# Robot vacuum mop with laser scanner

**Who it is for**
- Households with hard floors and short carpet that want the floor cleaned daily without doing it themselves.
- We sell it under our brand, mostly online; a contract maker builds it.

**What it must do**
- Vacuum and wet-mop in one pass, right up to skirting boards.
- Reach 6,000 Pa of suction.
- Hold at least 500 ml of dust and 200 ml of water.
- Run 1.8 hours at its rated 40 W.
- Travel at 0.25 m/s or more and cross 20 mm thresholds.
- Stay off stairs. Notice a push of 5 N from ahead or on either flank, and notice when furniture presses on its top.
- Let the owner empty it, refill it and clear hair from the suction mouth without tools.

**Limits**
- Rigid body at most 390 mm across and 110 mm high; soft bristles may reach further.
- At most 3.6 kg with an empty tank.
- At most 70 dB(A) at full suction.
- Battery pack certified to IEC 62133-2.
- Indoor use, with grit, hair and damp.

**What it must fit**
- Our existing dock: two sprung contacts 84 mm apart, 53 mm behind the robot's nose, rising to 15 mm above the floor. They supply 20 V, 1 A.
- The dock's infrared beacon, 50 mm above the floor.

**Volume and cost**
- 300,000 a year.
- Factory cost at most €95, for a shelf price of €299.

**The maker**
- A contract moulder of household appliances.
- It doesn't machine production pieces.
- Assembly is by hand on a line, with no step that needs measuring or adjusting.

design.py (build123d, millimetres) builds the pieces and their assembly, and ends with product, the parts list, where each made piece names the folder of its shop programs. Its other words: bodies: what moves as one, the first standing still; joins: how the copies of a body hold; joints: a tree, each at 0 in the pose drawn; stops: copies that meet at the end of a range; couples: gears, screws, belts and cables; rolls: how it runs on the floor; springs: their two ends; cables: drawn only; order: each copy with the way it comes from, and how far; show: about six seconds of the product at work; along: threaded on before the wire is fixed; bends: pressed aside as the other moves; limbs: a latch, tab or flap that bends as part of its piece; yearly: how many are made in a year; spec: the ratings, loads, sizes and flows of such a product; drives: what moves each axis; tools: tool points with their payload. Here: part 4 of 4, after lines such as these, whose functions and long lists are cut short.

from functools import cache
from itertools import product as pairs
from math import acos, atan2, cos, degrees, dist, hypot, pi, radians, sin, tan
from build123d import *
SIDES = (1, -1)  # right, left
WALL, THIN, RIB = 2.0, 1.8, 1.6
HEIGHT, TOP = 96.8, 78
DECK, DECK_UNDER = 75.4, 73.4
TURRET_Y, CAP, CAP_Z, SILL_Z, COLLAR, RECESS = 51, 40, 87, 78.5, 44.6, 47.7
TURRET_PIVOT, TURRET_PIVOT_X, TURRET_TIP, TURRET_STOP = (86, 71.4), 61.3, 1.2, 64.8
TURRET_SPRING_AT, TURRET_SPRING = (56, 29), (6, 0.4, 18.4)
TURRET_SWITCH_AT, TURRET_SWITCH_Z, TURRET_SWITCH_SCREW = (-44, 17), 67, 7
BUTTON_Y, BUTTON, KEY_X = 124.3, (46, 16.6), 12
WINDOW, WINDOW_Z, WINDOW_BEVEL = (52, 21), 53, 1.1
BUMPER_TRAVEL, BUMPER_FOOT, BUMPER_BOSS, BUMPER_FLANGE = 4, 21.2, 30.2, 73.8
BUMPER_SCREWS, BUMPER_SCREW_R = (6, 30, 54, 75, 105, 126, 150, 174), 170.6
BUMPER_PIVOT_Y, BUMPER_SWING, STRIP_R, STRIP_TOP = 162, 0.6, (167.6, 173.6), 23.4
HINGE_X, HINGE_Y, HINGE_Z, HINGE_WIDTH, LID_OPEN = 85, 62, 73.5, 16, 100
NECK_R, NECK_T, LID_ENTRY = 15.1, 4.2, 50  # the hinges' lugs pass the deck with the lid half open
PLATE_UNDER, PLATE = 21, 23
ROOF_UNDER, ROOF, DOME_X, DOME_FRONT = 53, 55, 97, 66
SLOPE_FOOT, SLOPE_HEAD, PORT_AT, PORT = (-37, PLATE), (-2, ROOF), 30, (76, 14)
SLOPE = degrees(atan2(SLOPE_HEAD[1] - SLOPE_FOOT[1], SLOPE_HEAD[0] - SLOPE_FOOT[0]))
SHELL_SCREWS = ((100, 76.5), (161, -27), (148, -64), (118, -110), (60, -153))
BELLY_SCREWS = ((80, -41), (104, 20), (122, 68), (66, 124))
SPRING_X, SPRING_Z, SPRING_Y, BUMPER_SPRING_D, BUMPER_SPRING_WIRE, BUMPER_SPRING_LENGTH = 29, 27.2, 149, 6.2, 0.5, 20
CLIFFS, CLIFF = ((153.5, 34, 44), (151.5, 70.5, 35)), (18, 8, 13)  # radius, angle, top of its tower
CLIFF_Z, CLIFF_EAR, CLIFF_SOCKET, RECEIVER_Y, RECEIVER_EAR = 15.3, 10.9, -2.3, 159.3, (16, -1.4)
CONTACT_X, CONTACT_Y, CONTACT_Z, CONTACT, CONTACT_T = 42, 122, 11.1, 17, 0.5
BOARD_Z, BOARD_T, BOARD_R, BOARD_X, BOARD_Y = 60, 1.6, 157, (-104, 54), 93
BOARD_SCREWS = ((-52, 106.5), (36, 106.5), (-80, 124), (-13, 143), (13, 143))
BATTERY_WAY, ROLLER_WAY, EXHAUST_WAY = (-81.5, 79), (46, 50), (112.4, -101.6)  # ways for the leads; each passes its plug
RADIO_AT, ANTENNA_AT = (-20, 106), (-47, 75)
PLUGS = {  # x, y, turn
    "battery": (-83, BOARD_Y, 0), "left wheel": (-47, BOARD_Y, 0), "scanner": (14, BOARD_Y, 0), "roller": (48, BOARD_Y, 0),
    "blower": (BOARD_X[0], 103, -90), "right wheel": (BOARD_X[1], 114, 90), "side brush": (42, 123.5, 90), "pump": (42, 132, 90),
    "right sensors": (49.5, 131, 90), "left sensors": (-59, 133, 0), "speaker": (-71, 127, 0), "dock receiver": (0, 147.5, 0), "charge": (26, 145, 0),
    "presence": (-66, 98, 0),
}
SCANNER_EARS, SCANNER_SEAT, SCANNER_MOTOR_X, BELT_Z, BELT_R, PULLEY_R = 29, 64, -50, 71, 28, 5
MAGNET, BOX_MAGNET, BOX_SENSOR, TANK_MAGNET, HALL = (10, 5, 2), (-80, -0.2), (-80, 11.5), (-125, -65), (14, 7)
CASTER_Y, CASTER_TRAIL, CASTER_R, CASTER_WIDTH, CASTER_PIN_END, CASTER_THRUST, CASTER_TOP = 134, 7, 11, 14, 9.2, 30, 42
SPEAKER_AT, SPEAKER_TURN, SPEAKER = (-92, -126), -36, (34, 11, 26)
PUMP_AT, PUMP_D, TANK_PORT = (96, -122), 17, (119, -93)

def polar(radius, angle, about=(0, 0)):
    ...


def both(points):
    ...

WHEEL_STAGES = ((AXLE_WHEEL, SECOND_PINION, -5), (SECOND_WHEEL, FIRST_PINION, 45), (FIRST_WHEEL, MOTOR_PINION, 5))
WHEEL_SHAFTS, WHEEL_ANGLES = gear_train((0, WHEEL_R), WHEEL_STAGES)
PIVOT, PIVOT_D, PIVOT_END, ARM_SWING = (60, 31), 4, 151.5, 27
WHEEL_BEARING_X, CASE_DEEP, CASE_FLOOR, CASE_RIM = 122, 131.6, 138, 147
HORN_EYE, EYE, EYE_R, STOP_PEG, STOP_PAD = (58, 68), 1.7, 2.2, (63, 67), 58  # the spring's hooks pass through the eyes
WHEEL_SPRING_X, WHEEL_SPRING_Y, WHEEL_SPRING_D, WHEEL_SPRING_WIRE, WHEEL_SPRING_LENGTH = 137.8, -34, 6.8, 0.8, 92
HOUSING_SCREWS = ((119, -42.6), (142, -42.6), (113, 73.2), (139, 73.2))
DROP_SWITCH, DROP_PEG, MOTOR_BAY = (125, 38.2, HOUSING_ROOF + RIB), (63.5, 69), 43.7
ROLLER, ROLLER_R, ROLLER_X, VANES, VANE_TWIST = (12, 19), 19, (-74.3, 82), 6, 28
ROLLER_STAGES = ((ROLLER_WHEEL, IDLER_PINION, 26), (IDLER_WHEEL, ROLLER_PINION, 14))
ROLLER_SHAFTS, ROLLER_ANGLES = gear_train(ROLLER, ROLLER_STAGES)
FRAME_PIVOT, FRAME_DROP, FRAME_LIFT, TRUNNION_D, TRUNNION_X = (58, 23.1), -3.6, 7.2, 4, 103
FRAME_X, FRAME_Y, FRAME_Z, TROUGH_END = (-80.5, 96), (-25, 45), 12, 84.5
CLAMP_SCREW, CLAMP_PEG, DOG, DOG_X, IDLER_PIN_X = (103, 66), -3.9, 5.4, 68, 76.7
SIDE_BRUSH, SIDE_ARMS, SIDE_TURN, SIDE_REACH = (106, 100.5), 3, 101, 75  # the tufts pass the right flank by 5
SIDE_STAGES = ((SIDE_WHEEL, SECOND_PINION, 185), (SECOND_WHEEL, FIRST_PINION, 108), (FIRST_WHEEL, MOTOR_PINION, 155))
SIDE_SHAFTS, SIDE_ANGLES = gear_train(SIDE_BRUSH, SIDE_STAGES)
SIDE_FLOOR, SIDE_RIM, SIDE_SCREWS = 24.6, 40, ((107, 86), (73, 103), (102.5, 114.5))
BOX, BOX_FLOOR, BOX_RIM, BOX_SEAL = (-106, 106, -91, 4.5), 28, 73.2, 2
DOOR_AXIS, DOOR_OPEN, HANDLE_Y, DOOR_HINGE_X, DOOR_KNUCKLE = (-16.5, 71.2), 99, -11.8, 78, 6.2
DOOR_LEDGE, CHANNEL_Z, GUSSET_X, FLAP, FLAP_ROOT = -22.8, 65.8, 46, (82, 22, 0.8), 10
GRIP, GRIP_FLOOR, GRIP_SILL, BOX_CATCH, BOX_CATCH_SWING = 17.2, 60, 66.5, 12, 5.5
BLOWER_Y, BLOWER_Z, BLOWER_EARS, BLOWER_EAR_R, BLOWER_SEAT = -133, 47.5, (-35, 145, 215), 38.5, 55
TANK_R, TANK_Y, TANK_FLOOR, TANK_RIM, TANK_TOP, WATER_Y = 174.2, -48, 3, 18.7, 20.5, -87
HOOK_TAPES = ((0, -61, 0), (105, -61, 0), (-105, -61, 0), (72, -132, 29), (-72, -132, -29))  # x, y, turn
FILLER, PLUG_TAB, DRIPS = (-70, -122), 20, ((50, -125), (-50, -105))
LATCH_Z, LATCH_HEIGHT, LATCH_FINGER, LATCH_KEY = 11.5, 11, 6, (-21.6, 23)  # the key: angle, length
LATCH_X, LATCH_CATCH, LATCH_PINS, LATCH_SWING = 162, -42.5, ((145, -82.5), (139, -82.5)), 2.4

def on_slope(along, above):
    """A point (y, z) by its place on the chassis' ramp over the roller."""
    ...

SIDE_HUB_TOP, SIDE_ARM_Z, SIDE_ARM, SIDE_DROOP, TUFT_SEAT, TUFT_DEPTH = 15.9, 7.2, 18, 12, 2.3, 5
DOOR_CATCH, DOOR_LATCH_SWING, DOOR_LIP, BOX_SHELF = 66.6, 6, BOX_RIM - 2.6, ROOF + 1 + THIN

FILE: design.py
# ---------------------------------------------------------------- product


def copies(name, *numbers):
    return [f"{name}-{n}" for n in numbers]


def many(name, count):
    return copies(name, *range(1, count + 1))


def made(material, finish, **more):
    return {"material": material, "finish": finish, **more}


def bought(name, finish, material, grams, **more):
    return {"bought": name, "finish": finish, "material": material, "grams": grams, **more}


def tapped_face(d, pitch, spacing):
    return [{"male": False, "d": d, "pitch": pitch, "from": [0, s * spacing / 2, 0], "to": [0, s * spacing / 2, -3.5]} for s in SIDES]


def forming(d, pitch, start, end):
    return [{"male": True, "d": d, "pitch": -pitch, "from": [0, 0, -start], "to": [0, 0, -end]}]


def put(*names, way=(0, 0, 1), travel=90, **more):
    return {"put": [n for name in names for n in ([name] if isinstance(name, str) else name)], "from": list(way), "travel": travel, **more}


def group(name, *steps):
    return {"group": name, "steps": list(steps)}


def hinge_joint(name, on, at, axis, **more):
    return {"name": name, "type": "hinge", "on": on, "moves": name, "at": list(at), "axis": list(axis), **more}


def slide_joint(name, axis, travel, at, on="chassis", **more):
    return {"name": name, "type": "slide", "on": on, "moves": name, "at": list(at), "axis": list(axis), "range": [0, travel], **more}


def meshes(joints, gears, stages):
    """Couples from the output's joint back to the motor's."""
    return [{"follows": joints[k + 1], "drive": joints[k], "ratio": -wheel[1] / pinion[1], "between": [gears[k + 1], gears[k]]}
            for k, (wheel, pinion, _) in enumerate(stages)]


X, Y, Z, BELOW, BEHIND, LEFT = (1, 0, 0), (0, 1, 0), (0, 0, 1), (0, 0, -1), (0, -1, 0), (-1, 0, 0)
SKIN, INNER, CLEAR_BOX, SMOKED = "#3a3a3c plastic", "#28282a plastic", "clear", "clear dark grey"
WHEEL_MOTOR = "brushed DC motor RS-370 14.4 V 4 W 4600 rpm with knurled shaft, Hall encoder and suppression capacitors"
ROLLER_MOTOR = "brushed DC motor RS-385 14.4 V 12 W 8000 rpm with knurled shaft and suppression capacitors"
SIDE_MOTOR = "brushed DC motor RF-500 14.4 V 1.5 W 6000 rpm with knurled shaft and suppression capacitors"
SWITCH = "subminiature lever microswitch 30 V 0.1 A"
SCANNER = "laser scanner (lidar) 5 V 1.5 W with motor, ball race and encoder ring"
TURRET_SWITCH = "soft-travel tact switch on its board, 1 N, stroke 1.2"
BLOWER = "brushless DC motor 14.4 V 40 W 36000 rpm with driver, tachometer and centrifugal impeller in its volute, 6000 Pa"

MADE = {
    "Chassis": made("ABS", INNER), "Upper shell": made("ABS", SKIN), "Bottom cover": made("ABS", INNER),
    "Front panel": made("ABS", SKIN), "Lid": made("ABS", SKIN), "Lid hinge": made("ABS", "grey plastic"),
    "Turret guard": made("PC-ABS", SKIN), "Button": made("PC", SKIN), "Bumper": made("ABS", SKIN),
    "Cleaning tool": made("ABS", "grey plastic"),
    "Bumper window": made("PC", "#0a0a0c plastic"), "Bumper strip": made("ABS", INNER),
    **{f"{name} spring": made("stainless steel 304", "stainless steel") for name in ("Bumper", "Turret")}, "Wheel spring": made("spring steel", "zinc steel"),
    **{f"{hand} {name}": made("ABS", "#47484b plastic") for hand in ("Right", "Left") for name in ("wheel housing", "gear case", "gear cover")},
    **{name: made("acetal (POM)", "white plastic") for name in ("Motor pinion", "Second gear", "Roller pinion", "Roller gear")},
    **{name: made("PA6", "#d9cfb4 plastic") for name in ("First gear", "Axle gear", "Idler gear", "Side gear")},
    "Wheel hub": made("ABS", INNER), "Tyre": made("TPU", "black rubber"),
    "Caster fork": made("PA6-GF30", INNER), "Caster roller": made("acetal (POM)", "black plastic"),
    **{name: made("cold-heading steel C10C", "zinc steel") for name in ("Caster stem", "Pivot pin")},
    "Brush frame": made("ABS", INNER), "Roller gear case": made("ABS", INNER), "Roller gear cover": made("ABS", INNER),
    "Roller core": made("ABS", "grey plastic"), "Roller rubber": made("TPU", "#55565a rubber"), "Bearing cap": made("acetal (POM)", "grey plastic"),
    "Brush guard": made("ABS", "#47484b plastic"), "Guard lip": made("rubber NR", "dark grey rubber"),
    "Pivot clamp": made("acetal (POM)", "black plastic"), "Bellows": made("silicone", "grey rubber"),
    "Side gear case": made("ABS", "#47484b plastic"), "Side gear cover": made("ABS", "#47484b plastic"),
    "Side brush hub": made("PA6-GF30", "#47484b plastic"), "Side brush arms": made("TPU", "#47484b rubber"),
    # Dust box and tank are of a transparent grade of ABS
    "Dust box": made("ABS", CLEAR_BOX), "Box handle": made("ABS", CLEAR_BOX), "Box door": made("ABS", CLEAR_BOX),
    **{f"{name} gasket": made("foam", "black foam") for name in ("Filter", "Door", "Inlet", "Duct")}, "Inlet flap": made("rubber NR", "dark grey rubber"),
    "Blower duct": made("ABS", INNER), "Blower seal": made("foam", "black foam"),
    "Silencer": made("foam", "dark grey foam"), "Battery pad": made("foam", "black foam"),
    "Tank base": made("ABS", SMOKED), "Tank top": made("ABS", SMOKED), "Tank latch": made("acetal (POM)", "grey plastic"),
    "Tank plug": made("silicone", "grey rubber"), "Port seal": made("silicone", "grey rubber"),
    "Mop pad": made("felt", "#b9b7b2 felt"),
    "Main board": made("FR4", "green"), "Charging pad": made("brass C260", "nickel"),
}
BOUGHT = {
    **{f"{name} screw": {"bought": "TAPPING 2.9x9.5"} for name in ("Shell", "Cover", "Hub", "Housing", "Duct", "Blower", "Scanner", "Board")},
    **{f"{name} screw": {"bought": "TAPPING 2.2x6.5"} for name in ("Receiver", "Case", "Drive", "Clamp", "Side case", "Side brush", "Turret switch")},
    "Strip screw": bought("countersunk tapping screw ISO 7050 2.2 x 6.5", "zinc steel", "steel", 0.18, threads=forming(2.2, 0.8, 0.8, 6.5)),
    "Switch screw": bought("thread-forming screw for plastics 1.8 x 10", "zinc steel", "steel", 0.24, threads=forming(1.8, 0.8, 0, 10)),
    # The motors' screws come with a patch of threadlocker
    "Wheel motor screw": {"bought": "ISO7045 M3x5"}, "Roller motor screw": {"bought": "ISO7045 M2.5x4"}, "Side motor screw": {"bought": "ISO7045 M2x4"},
    "Short pin": {"bought": "ISO2338 2.5x14"}, "Long pin": {"bought": "ISO2338 2.5x18"}, "Pivot clip": {"bought": "DIN6799 3.2"},
    "Caster pin": {"bought": "ISO2338 2.5x18"}, "Door pin": {"bought": "ISO2338 2.5x14"}, "Caster clip": {"bought": "DIN6799 4"},
    "Bearing inner ring": {"bought": "BEARING 688"}, "Bearing outer ring": {"bought": "BEARING 688"},
    "Side bush": bought("sintered bronze bush 8 x 11 x 8", "bronze", "sintered bronze", 2.5),
    "Wheel motor": bought(WHEEL_MOTOR, "zinc steel", "steel", 38, threads=tapped_face(3, 0.5, 17)),
    "Wheel motor rotor": bought(WHEEL_MOTOR, "steel", "steel", 18),
    "Roller motor": bought(ROLLER_MOTOR, "zinc steel", "steel", 52, threads=tapped_face(2.5, 0.45, 16)),
    "Roller motor rotor": bought(ROLLER_MOTOR, "steel", "steel", 26),
    "Side motor": bought(SIDE_MOTOR, "zinc steel", "steel", 32, threads=tapped_face(2, 0.4, 17)),
    "Side motor rotor": bought(SIDE_MOTOR, "steel", "steel", 14),
    "Side brush tuft": bought("tuft of nylon bristles, 52 long", "#77787a plastic", "PA6", 0.26),
    "Scanner base": bought(SCANNER, "#1c1c1e plastic", "PC-ABS", 105), "Scanner head": bought(SCANNER, "#101012 plastic", "PC-ABS", 62),
    "Scanner pulley": bought(SCANNER, "white plastic", "acetal (POM)", 2),
    "Scanner belt": bought("elastic drive belt, 1.2 square", "black rubber", "rubber", 0.4),
    "Blower": bought(BLOWER, "#d8d8d4 plastic", "PA6-GF30", 115), "Blower impeller": bought(BLOWER, "grey plastic", "PA6-GF30", 35),
    "Blower grommet": bought("silicone isolating grommet for a 5 hole, with steel spacer sleeve", "grey rubber", "silicone", 0.3),
    "Hook tape": bought("self-adhesive hook tape, 16 x 80", "black plastic", "PA6", 0.5),
    "Magnet": bought("neodymium magnet N42, 10 x 5 x 2", "nickel", "steel", 0.75),
    "Hall sensor": bought("self-adhesive Hall switch module 3.3 V, 4 mT, with socket", "green plastic", "FR4", 0.6),
    "Turret switch": bought(TURRET_SWITCH, "green plastic", "FR4", 0.6), "Turret switch dome": bought(TURRET_SWITCH, "grey rubber", "silicone", 0.05),
    "Filter": bought("pleated E11 filter with mesh prefilter, 148 x 35", "#c9c9c9 plastic", "ABS", 28),
    "Pump": bought("miniature diaphragm air pump 5 V 1 W, dosing 1 to 4 ml/min", "white plastic", "ABS", 18),
    "Drip valve": bought("silicone slit valve for a 6 hole, opens at 5 mbar", "white rubber", "silicone", 0.12),
    "Air valve": bought("silicone slit valve for a 6 hole, opens at 5 mbar", "white rubber", "silicone", 0.12),
    "Battery": bought("lithium-ion battery pack 14.4 V 5.2 Ah (4S2P 18650) with protection and thermistor", "#1f6fd0 plastic", "PVC", 400),
    "Cliff sensor": bought("infrared cliff sensor 3.3 V with socket", "#0a0a0c plastic", "PC", 3),
    "Microswitch": bought(SWITCH, "black plastic", "PBT-GF30", 0.8),
    **{f"{name} switch lever": bought(SWITCH, "stainless steel", "stainless spring steel 301", 0.06, flexible=True) for name in ("Bumper", "Drop")},
    "Dock receiver": bought("infrared dock receiver module 3.3 V in its holder", "#0a0a0c plastic", "ABS", 4),
    "Antenna": bought("self-adhesive 2.4 GHz antenna with U.FL lead", "black plastic", "PET", 0.5),
    "Speaker": bought("box speaker 8 ohm 1 W", "black plastic", "ABS", 12),
}

TANK_PINS, TAPES = copies("Short pin", 7, 8, 9, 10), many("Hook tape", len(HOOK_TAPES))
bodies = {
    "chassis": ["Chassis-1"],
    "lid": ["Lid-1", *many("Lid hinge", 2)],
    "turret": ["Turret guard-1"],
    "bumper": ["Bumper-1", "Bumper window-1", "Bumper strip-1", *many("Strip screw", len(BUMPER_SCREWS))],
    "caster swivel": ["Caster fork-1", "Caster stem-1", "Caster clip-1", "Caster pin-1"],
    "caster roller": ["Caster roller-1"],
    "brush frame": ["Brush frame-1", "Roller gear case-1", "Roller gear cover-1", "Roller motor-1", "Bearing cap-1", "Brush guard-1", "Guard lip-1",
                    "Bearing outer ring-3", "Bearing inner ring-4", "Long pin-3", "Short pin-5", *many("Roller motor screw", 2), *many("Drive screw", 5)],
    "roller": ["Roller core-1", "Roller rubber-1", "Roller gear-1", "Bearing inner ring-3", "Bearing outer ring-4"],
    "roller idler": ["Idler gear-1"],
    "roller rotor": ["Roller motor rotor-1", "Roller pinion-1"],
    "side brush": ["Side gear-1", "Side brush hub-1", "Side brush arms-1", "Side brush screw-1", *many("Side brush tuft", SIDE_ARMS)],
    "side second gear": ["Second gear-3"],
    "side first gear": ["First gear-3"],
    "side rotor": ["Side motor rotor-1", "Motor pinion-3"],
    "scanner": ["Scanner head-1"],
    "scanner pulley": ["Scanner pulley-1"],
    "blower": ["Blower impeller-1"],
    "dust box": ["Dust box-1", "Box handle-1", "Filter-1", "Filter gasket-1", "Inlet gasket-1", "Inlet flap-1", "Magnet-1", *many("Door pin", 2)],
    "box door": ["Box door-1", "Door gasket-1"],
    "tank": ["Tank base-1", "Tank top-1", "Tank plug-1", *many("Tank latch", 2), *many("Drip valve", 2), "Air valve-1", "Magnet-2", *TANK_PINS, *TAPES],
    "mop pad": ["Mop pad-1"],
}
SIDE_JOINTS = ["side brush", "side second gear", "side first gear", "side rotor"]
ROLLER_JOINTS = ["roller", "roller idler", "roller rotor"]
joints = [
    hinge_joint("lid", "chassis", (0, HINGE_Y, HINGE_Z), LEFT, range=[0, LID_OPEN], holds_by="hand"),
    # A knock on one flank swings the bumper and takes it half way back, so that only that side's switch trips
    {"name": "bumper", "type": "turn-slide", "on": "chassis", "moves": "bumper", "at": [0, BUMPER_PIVOT_Y, STRIP_TOP - 1], "axis": BEHIND, "about": Z,
     "range": {"slide": [0, BUMPER_TRAVEL], "turn": [-BUMPER_SWING, BUMPER_SWING]}, "after": {"bumper.slide": BUMPER_TRAVEL / 2}},
    hinge_joint("turret", "chassis", (0, *TURRET_PIVOT), X, range=[0, TURRET_TIP]),
    hinge_joint("caster swivel", "chassis", (0, CASTER_Y, CASTER_TOP - 6), Z),
    hinge_joint("caster roller", "caster swivel", (0, CASTER_Y - CASTER_TRAIL, CASTER_R), LEFT),
    hinge_joint("brush frame", "chassis", (0, *FRAME_PIVOT), LEFT, range=[FRAME_DROP, FRAME_LIFT], holds_by="load", lifted=True),
    *[hinge_joint(name, "brush frame", (FRAME_X[0] - 5, *centre), LEFT) for name, centre in zip(ROLLER_JOINTS, ROLLER_SHAFTS)],
    *[hinge_joint(name, "chassis", (*centre, SIDE_FLOOR + 8), Z) for name, centre in zip(SIDE_JOINTS, SIDE_SHAFTS)],
    hinge_joint("scanner", "chassis", (0, TURRET_Y, BELT_Z), Z),
    hinge_joint("scanner pulley", "chassis", (SCANNER_MOTOR_X, TURRET_Y, BELT_Z), Z),
    hinge_joint("blower", "chassis", (0, BLOWER_Y, BLOWER_Z + 18), BELOW),
    slide_joint("dust box", Z, 55, (0, -45, BOX_FLOOR), comes_out=True, holds_by="hand", after={"lid": LID_OPEN, "box catch": BOX_CATCH_SWING}),
    hinge_joint("box door", "dust box", (0, *DOOR_AXIS), LEFT, range=[0, DOOR_OPEN], holds_by="hand",
                after={"lid": LID_OPEN, "door latch": DOOR_LATCH_SWING}),
    slide_joint("tank", BEHIND, 110, (0, TANK_Y, TANK_TOP), comes_out=True, after={"right tank latch": LATCH_SWING, "left tank latch": LATCH_SWING}),
    slide_joint("mop pad", X, 340, (0, -110, TANK_FLOOR), on="tank", loose=True),  # it clings to the hook tapes, and is peeled off to one side
]
couples = [
    *meshes(ROLLER_JOINTS, ["Roller gear-1", "Idler gear-1", "Roller pinion-1"], ROLLER_STAGES),
    *meshes(SIDE_JOINTS, ["Side gear-1", "Second gear-3", "First gear-3", "Motor pinion-3"], SIDE_STAGES),
    {"follows": "scanner pulley", "drive": "scanner", "between": ["Scanner pulley-1", "Scanner head-1"], "belt": "Scanner belt-1"},
]
drives = [
    {"joint": "roller", "by": ["Roller motor-1", "Roller motor rotor-1"], "rated": 0.07, "peak": 0.25, "speed": 7200},
    {"joint": "side brush", "by": ["Side motor-1", "Side motor rotor-1"], "rated": 0.04, "peak": 0.15, "speed": 1170},
    {"joint": "scanner", "by": ["Scanner base-1", "Scanner pulley-1"], "rated": 0.002, "peak": 0.008, "speed": 1800},
    {"joint": "blower", "by": ["Blower-1", "Blower impeller-1"], "rated": 0.008, "peak": 0.012, "speed": 216000},
]
stops = [
    {"joint": "lid", "at": 0, "between": ["Lid-1", "Upper shell-1"]},
    {"joint": "lid", "at": LID_OPEN, "between": ["Lid hinge-1", "Upper shell-1"]},
    *[{"joint": "bumper.slide", "at": at, "between": ["Bumper strip-1", "Chassis-1"]} for at in (0, BUMPER_TRAVEL)],
    {"joint": "turret", "at": 0, "between": ["Turret guard-1", "Upper shell-1"]},
    {"joint": "turret", "at": TURRET_TIP, "between": ["Turret guard-1", "Chassis-1"]},
    {"joint": "brush frame", "at": FRAME_DROP, "between": ["Brush frame-1", "Bottom cover-1"]},
    {"joint": "brush frame", "at": FRAME_LIFT, "between": ["Roller gear case-1", "Chassis-1"]},
    {"joint": "dust box", "at": 0, "between": ["Dust box-1", "Chassis-1"]},
    {"joint": "box door", "at": 0, "between": ["Box door-1", "Dust box-1"]},
    {"joint": "box door", "at": DOOR_OPEN, "between": ["Box door-1", "Box handle-1"]},
    {"joint": "tank", "at": 0, "between": ["Tank top-1", "Chassis-1"]},
]
springs = [{"copy": f"Bumper spring-{n}", "from": ["chassis", [s * SPRING_X, SPRING_Y, SPRING_Z]],
            "to": ["bumper", [s * SPRING_X, SPRING_Y + BUMPER_SPRING_LENGTH, SPRING_Z]]} for n, s in enumerate(SIDES, 1)]
springs += [{"copy": f"Turret spring-{n}", "from": ["chassis", [*p, ROOF]], "to": ["turret", [*p, DECK_UNDER]]}
            for n, p in enumerate(both([TURRET_SPRING_AT]), 1)]
joins = [
    *[[hinge, "Lid-1", "weld"] for hinge in many("Lid hinge", 2)],
    ["Front panel-1", "Upper shell-1", "snap"], ["Cleaning tool-1", "Upper shell-1", "rests"],
    ["Bumper window-1", "Bumper-1", "weld"],
    ["Caster stem-1", "Caster fork-1", "press"], ["Caster pin-1", "Caster fork-1", "snap"], ["Caster clip-1", "Caster stem-1", "snap"],
    ["Roller pinion-1", "Roller motor rotor-1", "press"], ["Long pin-3", "Roller gear case-1", "press"], ["Short pin-5", "Roller gear cover-1", "press"],
    ["Bearing outer ring-3", "Roller gear case-1", "press"], ["Bearing inner ring-3", "Roller gear-1", "press"],
    ["Bearing outer ring-4", "Roller core-1", "press"], ["Bearing inner ring-4", "Bearing cap-1", "press"],
    ["Roller rubber-1", "Roller core-1", "overmould"], ["Brush guard-1", "Brush frame-1", "snap"], ["Guard lip-1", "Brush guard-1", "glue"],
    ["Bellows-1", "Chassis-1", "snap"], ["Motor pinion-3", "Side motor rotor-1", "press"],
    *[[name, "Side gear case-1", "press"] for name in ("Side bush-1", "Long pin-4", "Short pin-6")],
    *[["Side brush arms-1", insert, "overmould"] for insert in ("Side brush hub-1", *many("Side brush tuft", SIDE_ARMS))],
    ["Filter-1", "Dust box-1", "press"],  # a light push fit that a hand undoes
    ["Box handle-1", "Dust box-1", "weld"], ["Filter gasket-1", "Filter-1", "glue"],
    ["Door gasket-1", "Box door-1", "glue"], *[[name, "Dust box-1", "glue"] for name in ("Inlet gasket-1", "Inlet flap-1", "Magnet-1")],
    *[[pin, "Box handle-1", "press"] for pin in many("Door pin", 2)], *[[grommet, "Blower-1", "snap"] for grommet in many("Blower grommet", 3)],
    ["Duct gasket-1", "Blower duct-1", "glue"], ["Blower seal-1", "Blower duct-1", "glue"],
    ["Silencer-1", "Upper shell-1", "glue"], ["Battery pad-1", "Battery-1", "glue"],
    ["Tank top-1", "Tank base-1", "weld"], ["Tank plug-1", "Tank top-1", "snap"], ["Air valve-1", "Tank top-1", "snap"],
    *[[tape, "Tank base-1", "glue"] for tape in TAPES], ["Magnet-2", "Tank top-1", "glue"],
    *[[valve, "Tank base-1", "snap"] for valve in many("Drip valve", 2)],
    *[[pin, "Tank base-1", "press"] for pin in TANK_PINS], *[[f"Tank latch-{n}", TANK_PINS[n - 1], "press"] for n in (1, 2)],
    *[[name, "Chassis-1", "glue"] for name in ("Antenna-1", *many("Hall sensor", 2))], ["Port seal-1", "Chassis-1", "snap"],
    *[[name, "Chassis-1", "press"] for name in ("Pump-1", "Speaker-1", *many("Cliff sensor", 4))],
]
wheel_steps = []
for n, (s, hand) in enumerate(zip(SIDES, ("right", "left")), 1):
    arm, out, inward = f"{hand} wheel arm", (s, 0, 0), (-s, 0, 0)
    case, cover, housing = (f"{hand.title()} {name}-1" for name in ("gear case", "gear cover", "wheel housing"))
    train = [f"{hand} {name}" for name in ("wheel", "second gear", "first gear", "rotor")]
    gears = [f"{name}-{n}" for name in ("Axle gear", "Second gear", "First gear", "Motor pinion")]
    motor, rotor, rings = f"Wheel motor-{n}", f"Wheel motor rotor-{n}", [f"Bearing {ring} ring-{n}" for ring in ("outer", "inner")]
    case_screws, motor_screw_pair = copies("Case screw", 3 * n - 2, 3 * n - 1, 3 * n), copies("Wheel motor screw", 2 * n - 1, 2 * n)
    pins = [f"Long pin-{n}", f"Short pin-{n}", f"Short pin-{n + 2}"]
    bodies[arm] = [case, cover, motor, rings[0], *pins, *case_screws, *motor_screw_pair]
    bodies.update(zip(train, ([gears[0], f"Wheel hub-{n}", f"Tyre-{n}", f"Hub screw-{n}", rings[1]], [gears[1]], [gears[2]], [gears[3], rotor])))
    joints += [hinge_joint(arm, "chassis", (s * CASE_FLOOR, *PIVOT), X, range=[0, ARM_SWING], lifted=True)]
    joints += [hinge_joint(name, arm, (s * CASE_FLOOR, *centre), LEFT) for name, centre in zip(train, WHEEL_SHAFTS)]
    couples += meshes(train, gears, WHEEL_STAGES)
    drives += [{"joint": train[0], "by": [motor, rotor], "rated": 0.22, "peak": 0.7, "speed": 490}]
    stops += [{"joint": arm, "at": at, "between": [case, housing]} for at in (0, ARM_SWING)]
    springs += [{"copy": f"Wheel spring-{n}", "from": ["chassis", [s * WHEEL_SPRING_X, WHEEL_SPRING_Y, HORN_EYE[1]]],
                 "to": [arm, [s * WHEEL_SPRING_X, WHEEL_SPRING_Y + WHEEL_SPRING_LENGTH, HORN_EYE[1]]]}]
    joins += [[a, b, "press"] for a, b in ((gears[3], rotor), (rings[0], case), (rings[1], gears[0]), (pins[0], case), (pins[1], case),
                                           (pins[2], cover))]
    joins += [[f"Tyre-{n}", f"Wheel hub-{n}", "overmould"], [f"Pivot clip-{n}", f"Pivot pin-{n}", "snap"]]
    wheel_steps += [
        group(f"{hand} wheel", put(f"Wheel hub-{n}"), put(f"Tyre-{n}", way=out, in_place="poured")),  # injected over the hub
        group(f"{hand} cover", put(cover), put(pins[2], way=inward)),
        group(f"{hand} arm", put(case), put(rings, way=inward), put(motor, rotor, way=inward), put(motor_screw_pair, pins[:2], way=out),
              *[put(gear, way=out) for gear in gears], put(f"@{hand} cover", way=out), put(case_screws, way=out),
              put(f"@{hand} wheel", way=inward), put(f"Hub screw-{n}", way=inward)),
        group(f"{hand} module", put(housing), put(f"@{hand} arm", way=BELOW, turn={"at": [0, *PIVOT], "axis": X, "angle": ARM_SWING - 2}),
              put(f"Pivot pin-{n}", way=out), put(f"Pivot clip-{n}", way=BELOW, travel=20), put(f"Wheel spring-{n}"),
              put(f"Microswitch-{n + 2}", f"Drop switch lever-{n}"), put(f"Switch screw-{n + 2}")),
    ]

order = [
    *wheel_steps,
    group("side cover", put("Side gear cover-1"), put("Side motor-1", "Side motor rotor-1"),
          put(many("Side motor screw", 2), "Motor pinion-3", way=BELOW)),
    group("side gearbox", put("Side gear case-1"), put("Side bush-1", "Long pin-4", "Short pin-6"), put("Side gear-1"), put("Second gear-3"),
          put("First gear-3"), put("@side cover"), put(many("Side case screw", 3))),
    group("side brush", put("Side brush hub-1"), put("Side brush arms-1", in_place="poured"),  # injected over hub and tufts
          *[put(f"Side brush tuft-{k + 1}", way=(*polar(1, SIDE_TURN + 360 / SIDE_ARMS * k), -tan(radians(SIDE_DROOP)))) for k in range(SIDE_ARMS)]),
    group("roller cover", put("Roller gear cover-1"), put("Short pin-5", way=X)),
    group("brush module", put("Roller gear case-1"), put("Bearing outer ring-3", "Bearing inner ring-3", way=X),
          put("Roller motor-1", "Roller motor rotor-1", way=X), put(many("Roller motor screw", 2), "Long pin-3", way=LEFT),
          *[put(gear, way=LEFT) for gear in ("Roller gear-1", "Idler gear-1", "Roller pinion-1")], put("@roller cover", way=LEFT),
          put(many("Drive screw", 3), way=LEFT), put("Brush frame-1", way=X, travel=200), put(copies("Drive screw", 4, 5), way=LEFT)),
    group("roller", put("Roller core-1"), put("Roller rubber-1", way=LEFT, in_place="poured"),  # injected over the core
          put("Bearing outer ring-4", "Bearing inner ring-4", way=X), put("Bearing cap-1", way=X)),
    group("guard", put("Brush guard-1"), put("Guard lip-1", way=BELOW)),
    group("caster roller", put("Caster roller-1"), put("Caster pin-1", way=X)),
    group("caster", put("Caster fork-1"), put("Caster stem-1", way=BELOW), put("@caster roller", way=BELOW)),
    group("lid", put("Lid-1"), put(many("Lid hinge", 2), way=BELOW)),
    group("bumper", put("Bumper-1"), put("Bumper window-1", way=BEHIND, travel=20)),
    group("battery", put("Battery-1"), put("Battery pad-1")),
    group("filter", put("Filter-1"), put("Filter gasket-1", way=BEHIND)),
    group("door", put("Box door-1"), put("Door gasket-1", way=BELOW)),
    group("dust box", put("Dust box-1"), put("Inlet gasket-1", way=BELOW), put("Inlet flap-1", "Magnet-1"), put("Box handle-1"), put("@door"),
          put("Door pin-1", way=X), put("Door pin-2", way=LEFT), put("@filter", way=BEHIND)),
    group("blower", put("Blower-1", "Blower impeller-1"), put(many("Blower grommet", 3))),
    group("shell", put("Upper shell-1"), put("Silencer-1", way=Y, travel=30)),
    group("tank top", put("Tank top-1"), put("Magnet-2", way=BELOW)),
    group("duct", put("Blower duct-1"), put("Duct gasket-1", way=BELOW), put("Blower seal-1")),
    group("tank", put("Tank base-1"), put(TANK_PINS), put(many("Drip valve", 2), way=BELOW), put(many("Tank latch", 2)), put("@tank top"),
          put("Tank plug-1", "Air valve-1"), put(TAPES, way=BELOW), put("Mop pad-1", way=BELOW)),
    put("Chassis-1"),
    put(many("Cliff sensor", 4), many("Charging pad", 2), way=BELOW),
    *[put(f"Microswitch-{n}", f"Bumper switch lever-{n}") for n in (1, 2)],
    put("Dock receiver-1", "Speaker-1", "Pump-1", "Port seal-1", "Antenna-1", many("Hall sensor", 2)), put("Turret switch-1", "Turret switch dome-1"),
    put(copies("Switch screw", 1, 2), many("Receiver screw", 2), "Turret switch screw-1"),
    put("Bellows-1", way=(0, *polar(1, SLOPE + 90))),
    put("@duct"), put(many("Duct screw", 4)), put("@blower"), put(many("Blower screw", 3)),
    put("@right module"), put("@left module"), put(many("Housing screw", 2 * len(HOUSING_SCREWS)), way=BELOW),
    put("@side gearbox"), put(copies("Side case screw", 4, 5, 6), way=BELOW),
    put("@brush module", way=BELOW), put(many("Pivot clamp", 2), way=BELOW), put(many("Clamp screw", 2), way=BELOW),
    put("@caster", way=BELOW), put("Caster clip-1", way=BEHIND, travel=8),
    put("Main board-1"), put(many("Board screw", len(BOARD_SCREWS))),
    put("Scanner base-1", "Scanner head-1", "Scanner pulley-1"), put(many("Scanner screw", 4)),
    put("Scanner belt-1", in_place="wound"),  # an endless belt, stretched over drum and pulley
    put(many("Bumper spring", 2), many("Turret spring", 2)), put("Turret guard-1"),
    put("@shell"), put(many("Shell screw", 2 * len(SHELL_SCREWS)), way=BELOW),
    put("@bumper", way=Y, travel=190), put("Bumper strip-1", way=BELOW), put(many("Strip screw", len(BUMPER_SCREWS)), way=BELOW),
    put("@battery", way=BELOW), put("Bottom cover-1", way=BELOW), put(many("Cover screw", 2 * len(BELLY_SCREWS)), way=BELOW),
    {"put": ["@roller"], "turn": {"at": [-DOG_X, *ROLLER], "axis": Y, "angle": 10}, "path": [[8.5, 0, -1.5], [0, 0, -60]]},
    put("@guard", way=BELOW), put("@side brush", way=BELOW), put("Side brush screw-1", way=BELOW),
    put("@dust box"), put("Button-1", "Cleaning tool-1"), put("@lid", turn={"at": [0, HINGE_Y, HINGE_Z], "axis": LEFT, "angle": LID_ENTRY}),
    put("Front panel-1"), put("@tank", way=BEHIND, travel=140),
]

def cable(diameter, colours, leaves, arrives, *points, ends_on="chassis"):
    """One core of each colour, side by side from the chassis through the points."""
    ways = [Vector(way).normalized() for way in (leaves, *[Vector(b) - Vector(a) for a, b in zip(points, points[2:])], arrives)]
    sides = [Vector(Y if abs(ways[0].X) > 0.7 else X)]
    for way in ways:
        sides.append((sides[-1] - way * sides[-1].dot(way)).normalized())
    carriers, colours = ["chassis"] * (len(points) - 1) + [ends_on], colours.split()
    return [{"d": diameter, "finish": f"{colour} plastic",
             "through": [[body, [round(c, 1) for c in Vector(p) + side * (diameter + 0.1) * (k - (len(colours) - 1) / 2)], [round(c, 2) for c in way]]
                         for body, p, way, side in zip(carriers, points, ways, sides[1:])]} for k, colour in enumerate(colours)]


def plug(name, height=4.3, dx=0, dy=0):
    return PLUGS[name][0] + dx, PLUGS[name][1] + dy, BOARD_Z + BOARD_T + height


def at_side(side, *points):
    return [(side * x, y, z) for x, y, z in points]


def to_rear(side, lower=0):
    """The harness' way round the wheel module's horn, along its roof, past the dust box's well and into the exhaust chamber."""
    way = ((128, 87, 60), (143, 74, 60), (151, 58, 65), (150.5, 40, 67.5), (150.5, -32, 67.5), (139, -56, 66.5), (126, -82, 62), (118, -96, 58.4),
           (*EXHAUST_WAY, 58.4), (106.5, -106, 58.4))
    return at_side(side, *[(x, y, z - lower) if z < 67 else (x + lower, y, z) for x, y, z in way])


# Rails. Battery: 14.4 V from the pack through a 7 A fuse and the main switch, 5.2 A at most. The power key or the dock closes that switch and
# the controller holds it; open, the pack gives only leakage. 5 V, 2 A: step-down converter. 3.3 V, 0.8 A: regulator from 5 V.
# Charge: 20 V from the dock over the two pads and a diode to a MAX1873, which holds 1 A and then 16.8 V by itself.
# Wheel motors (0.7 A limit) and roller (0.9 A, limit 3 A): a DRV8870 each. Each wheel's plug also takes its Hall encoder and drop switch.
# Side brush (0.1 A): a MOSFET, with a shunt that tells a jam and a resettable fuse. Pump (5 V, 0.2 A): a MOSFET.
# Blower (2.8 A): its own driver, with PWM and tachometer in its cable. Scanner (5 V, 0.3 A): data and motor PWM in its cable.
# Cliff sensors and bumper switches (3.3 V): the left and right sensor plugs. Hall sensors for dust box and tank, and the turret's switch (3.3 V):
# the presence plug. Dock receiver (3.3 V) and speaker (amplifier): a cable each. Only left and right twins take the same plug.
# A harness has a core for each pin of its plug; four of them at most are drawn in each branch
WHEEL_WAYS = {1: [(66, 103, 65), (70, 88, 63), (70, 70, 62)], -1: [(-47, 84, 63.5), (-54, 76, 62), (-67, 67, 62)]}
PRESENCE_WAY = [(-67, 91, 69.5), (-67, 80, 60), (-67, 62, 56.8), (-68, 44, 56.8)]
cables = [
    *cable(1.8, "red white black", BEHIND, BEHIND, plug("battery", 4.4, dy=9), (-83, 85, 65.5), (BATTERY_WAY[0], BATTERY_WAY[1] - 3, ROOF),
           (-82, 80, 42), (-82.5, 96, 37), (-82.5, 103, 27), (-81, 96, 19), (-79.5, 84.5, 19)),
    *cable(1.2, "red black yellow", LEFT, X, plug("blower", 3, dx=5), (-115, 100, 63), *to_rear(-1), (-94, -111, 62), (-55, -128, 65),
           (-23.5, BLOWER_Y, BLOWER_Z + 20.2)),
    *cable(0.8, "red black", Z, BELOW, plug("speaker"), (-77, 123, 70.3), (-105, 111, 68), (-118, 99, 59), *to_rear(-1, 2.6), (-97, -115, 56),
           (*SPEAKER_AT, PLATE + SPEAKER[2])),
    *cable(0.8, "blue black", Z, (1, -1, 0), plug("pump"), (48, 123, 70.3), (75, 106, 68), (110, 99, 62), *to_rear(1),
           (96, -106, 56), (87, -109, 48), (90, -116, 39)),
    *cable(1.2, "red black", BEHIND, LEFT, plug("roller", 3, dy=5), (48, 62, 64), (*ROLLER_WAY, ROOF - 1), (32, 52, 38), (-40, 57.6, 34.2),
           ends_on="brush frame"),
    *cable(0.9, "red black", Z, BELOW, plug("side brush"), (52, 124, 71), (60.9, 127.6, 63.6)),
    *cable(0.9, "red black white yellow", BEHIND, BEHIND, plug("scanner", 2.1), (14, TURRET_Y + 33.5, 62.2)),
    *cable(0.8, "red black white", Z, BELOW, plug("dock receiver"), (0, 153, 70.4), (0, RECEIVER_Y, WINDOW_Z + 5)),
    *cable(1.2, "red", Z, BELOW, plug("charge", 6, dx=-2), (27, 150, 71), (31, 154, 60), (34, 136, 46), (33.7, CONTACT_Y, 30.5)),
    *cable(1.2, "black", Z, BELOW, plug("charge", 6, dx=2), (27, 152, 69), (24, 155, 60), (5, 152, 45), (-26, 148, 46), (-33.7, 130, 42),
           (-33.7, CONTACT_Y, 30.5)),
    *cable(1.1, "grey", BEHIND, (-3, 0, -1), (RADIO_AT[0] + 6, RADIO_AT[1] + 7, 66), (-22, 96, 67), (-36, 87, 60),
           (ANTENNA_AT[0] + 8, ANTENNA_AT[1], ROOF + 1)),
    *cable(0.6, "red black yellow", Z, BELOW, plug("presence", dx=-3), *[(x - 2, y, z) for x, y, z in PRESENCE_WAY], (-75, 30, 57.5),
           (-77, 18, 64), (BOX_SENSOR[0] + 3.5, BOX_SENSOR[1] + 1.4, ROOF + 5.2)),
    *cable(0.6, "white black", Z, X, plug("presence", dx=3.7), *PRESENCE_WAY, (-67, 30, 58), (-60, 20, 63),
           (TURRET_SWITCH_AT[0] - 4.5, TURRET_SWITCH_AT[1] + 3, TURRET_SWITCH_Z + 0.6)),
    *cable(0.6, "red black green", Z, BELOW, plug("presence"), (-72, 90, 71), (-92, 84, 62), (-112, 88, 57), *to_rear(-1, -1.6)[:6],
           (-128, -64, 52), (TANK_MAGNET[0] + 3.5, TANK_MAGNET[1] + 1.4, PLATE + 5.2)),
    # Silicone tube 4 x 2.5: over the pump's nipple, and into the port seal's socket
    *cable(4, "clear", (*polar(1, 47), 0), BELOW, (*polar(9, 47, PUMP_AT), PLATE + 32), (*polar(15, 47, PUMP_AT), PLATE + 32), (*EXHAUST_WAY, PLATE + 31.5),
           (*TANK_PORT, PLATE + 17), (*TANK_PORT, PLATE + 9), (*TANK_PORT, PLATE + 1.5)),
]
for s, hand in zip(SIDES, ("right", "left")):
    outer, front = [(s * x, y, CLIFF_Z + CLIFF[2] + 4) for x, y in (polar(r + CLIFF_SOCKET, a) for r, a, _ in CLIFFS)]
    pins = [plug(f"{hand} sensors", dx=k * (s < 0), dy=k * (s > 0)) for k in (2.5, 0, -2.5)]
    over = [at_side(s, (abs(x) + 6, y + 1 + k * (s < 0), 70.3), (90, 124 + k, 68), (110, 104 + k, 60 + k)) for (x, y, _), k in zip(pins[1:], (2, 0))]
    leaves, wheel = X if s > 0 else BEHIND, plug(f"{hand} wheel", 2.4)
    cables += [
        *cable(0.6, "red black yellow", Z, BELOW, pins[0], (s * 53, 141.5, 70.3), (s * 53, 147, 61), (s * 50, 144, 48), front),
        *cable(0.6, "red black yellow", Z, BELOW, pins[1], *over[0], (s * 118, 90, 51), (s * 123, 83, 41), outer),
        *cable(0.7, "blue black", Z, (s * 0.83, 0.56, 0), pins[2], *over[1], (s * 113, 86, 49), (s * 124.3, 83.8, 46.9)),
        *cable(1.1, "red black white", leaves, BELOW, wheel, *WHEEL_WAYS[s], *at_side(s, (72, 50, 61), (82, 40, 62.5), (97, 43, 65), (102.6, 48.6, 57.2)),
               ends_on=f"{hand} wheel arm"),
        *cable(0.7, "white black", leaves, Y, *[(x, y, z + 1.2) for x, y, z in (wheel, *WHEEL_WAYS[s])],
               *at_side(s, (72, 49, 62.4), (82, 37, 64), (104, 31, 67), (119, 30, 67), (DROP_SWITCH[0] - 2.5, DROP_SWITCH[1] - 5, 67))),
    ]

product = {
    "name": "Robot vacuum mop with laser scanner, 350 mm",
    "yearly": 300000,
    "pieces": {**{name: {"folder": name.lower().replace(" ", "_"), **piece} for name, piece in MADE.items()}, **BOUGHT},
    "bodies": bodies,
    "joins": joins,
    "joints": joints,
    "stops": stops,
    "couples": couples,
    "drives": drives,
    "springs": springs,
    "limbs": [
        {"name": "button", "of": "Button-1", "box": [[-30, -10, 60], [30, 17.5, TOP]],
         "at": [0, BUTTON_Y + 17.5, DECK - 0.4], "axis": X, "range": [0, 1.6]},  # the gap and the switches' stroke
        {"name": "box catch", "of": "Chassis-1", "box": [[-7, BOX[3] - 1.5, ROOF + 1], [7, BOX[3] + 2.5, DECK_UNDER]],
         "at": [0, BOX[3] + 1.2, ROOF + 1], "axis": LEFT, "range": [0, BOX_CATCH_SWING]},
        {"name": "inlet flap", "of": "Inlet flap-1", "box": [[-42, -9, -1], [42, FLAP_ROOT, 2]],
         "at": [0, *on_slope(PORT_AT + FLAP_ROOT, BOX_SEAL + THIN + FLAP[2] / 2)], "axis": LEFT, "range": [0, 45]},
        {"name": "door latch", "of": "Box door-1", "box": [[-9, BOX[2] - 3, 60], [9, BOX[2], BOX_RIM - 0.2]],
         "at": [0, BOX[2] - 1.8, BOX_RIM], "axis": LEFT, "range": [0, DOOR_LATCH_SWING]},
        *[{"name": f"{hand} tank latch", "of": f"Tank latch-{n}", "box": [[140, -78.5, -6], [175, -35, 6]],
           "at": [s * LATCH_PINS[0][0], -78.5, LATCH_Z], "axis": [0, 0, s], "range": [0, LATCH_SWING]}
          for n, hand, s in ((1, "right", 1), (2, "left", -1))],
    ],
    "bends": [["Bellows-1", "Brush frame-1"], ["Turret switch dome-1", "Turret guard-1"],
              *[[f"Bumper switch lever-{n}", "Bumper-1"] for n in (1, 2)],
              *[[f"Drop switch lever-{n}", f"{hand} gear case-1"] for n, hand in ((1, "Right"), (2, "Left"))]],
    "rolls": {"along": Y, "wheels": [["right wheel", "Tyre-1"], ["left wheel", "Tyre-2"], ["caster roller", "Caster roller-1"]]},
    "cables": cables,
    "order": order,
    "show": [
        {"move": {"roll": 300, "scanner": 1800, "side brush": 1440, "roller": 3600, "blower": 7200}, "seconds": 2.2, "steady": True},
        {"move": {"bumper.slide": BUMPER_TRAVEL / 2, "bumper.turn": -BUMPER_SWING, "scanner": 2160, "side brush": 1620}, "seconds": 0.3},
        {"move": {"roll": 200, "bumper.slide": 0, "bumper.turn": 0, "caster swivel": 180, "scanner": 2880, "side brush": 2160,
                  "roller": 5400, "blower": 10800}, "seconds": 1},
        {"move": {"right wheel arm": ARM_SWING, "left wheel arm": ARM_SWING}, "seconds": 0.5},
        {"move": {"right wheel arm": 0, "left wheel arm": 0}, "seconds": 0.5},
        {"move": {"lid": LID_OPEN, "box catch": BOX_CATCH_SWING}, "seconds": 1},
        {"move": {"dust box": 55}, "seconds": 0.8},
    ],
    "tools": [{"on": "Tank base-1", "at": [0, -125, TANK_RIM - 6], "payload_kg": 0.235}],  # a full tank
    "spec": {"size": [356, 350, HEIGHT], "grams": 3210, "volts": 14.4, "watts": 40, "run_hours": 1.8,
             "flows": [{"of": "water", "bar": 0.01, "in": [*FILLER, TANK_RIM - 6], "out": [*DRIPS[0], TANK_FLOOR + 0.5], "bore": 0.8}]},
}
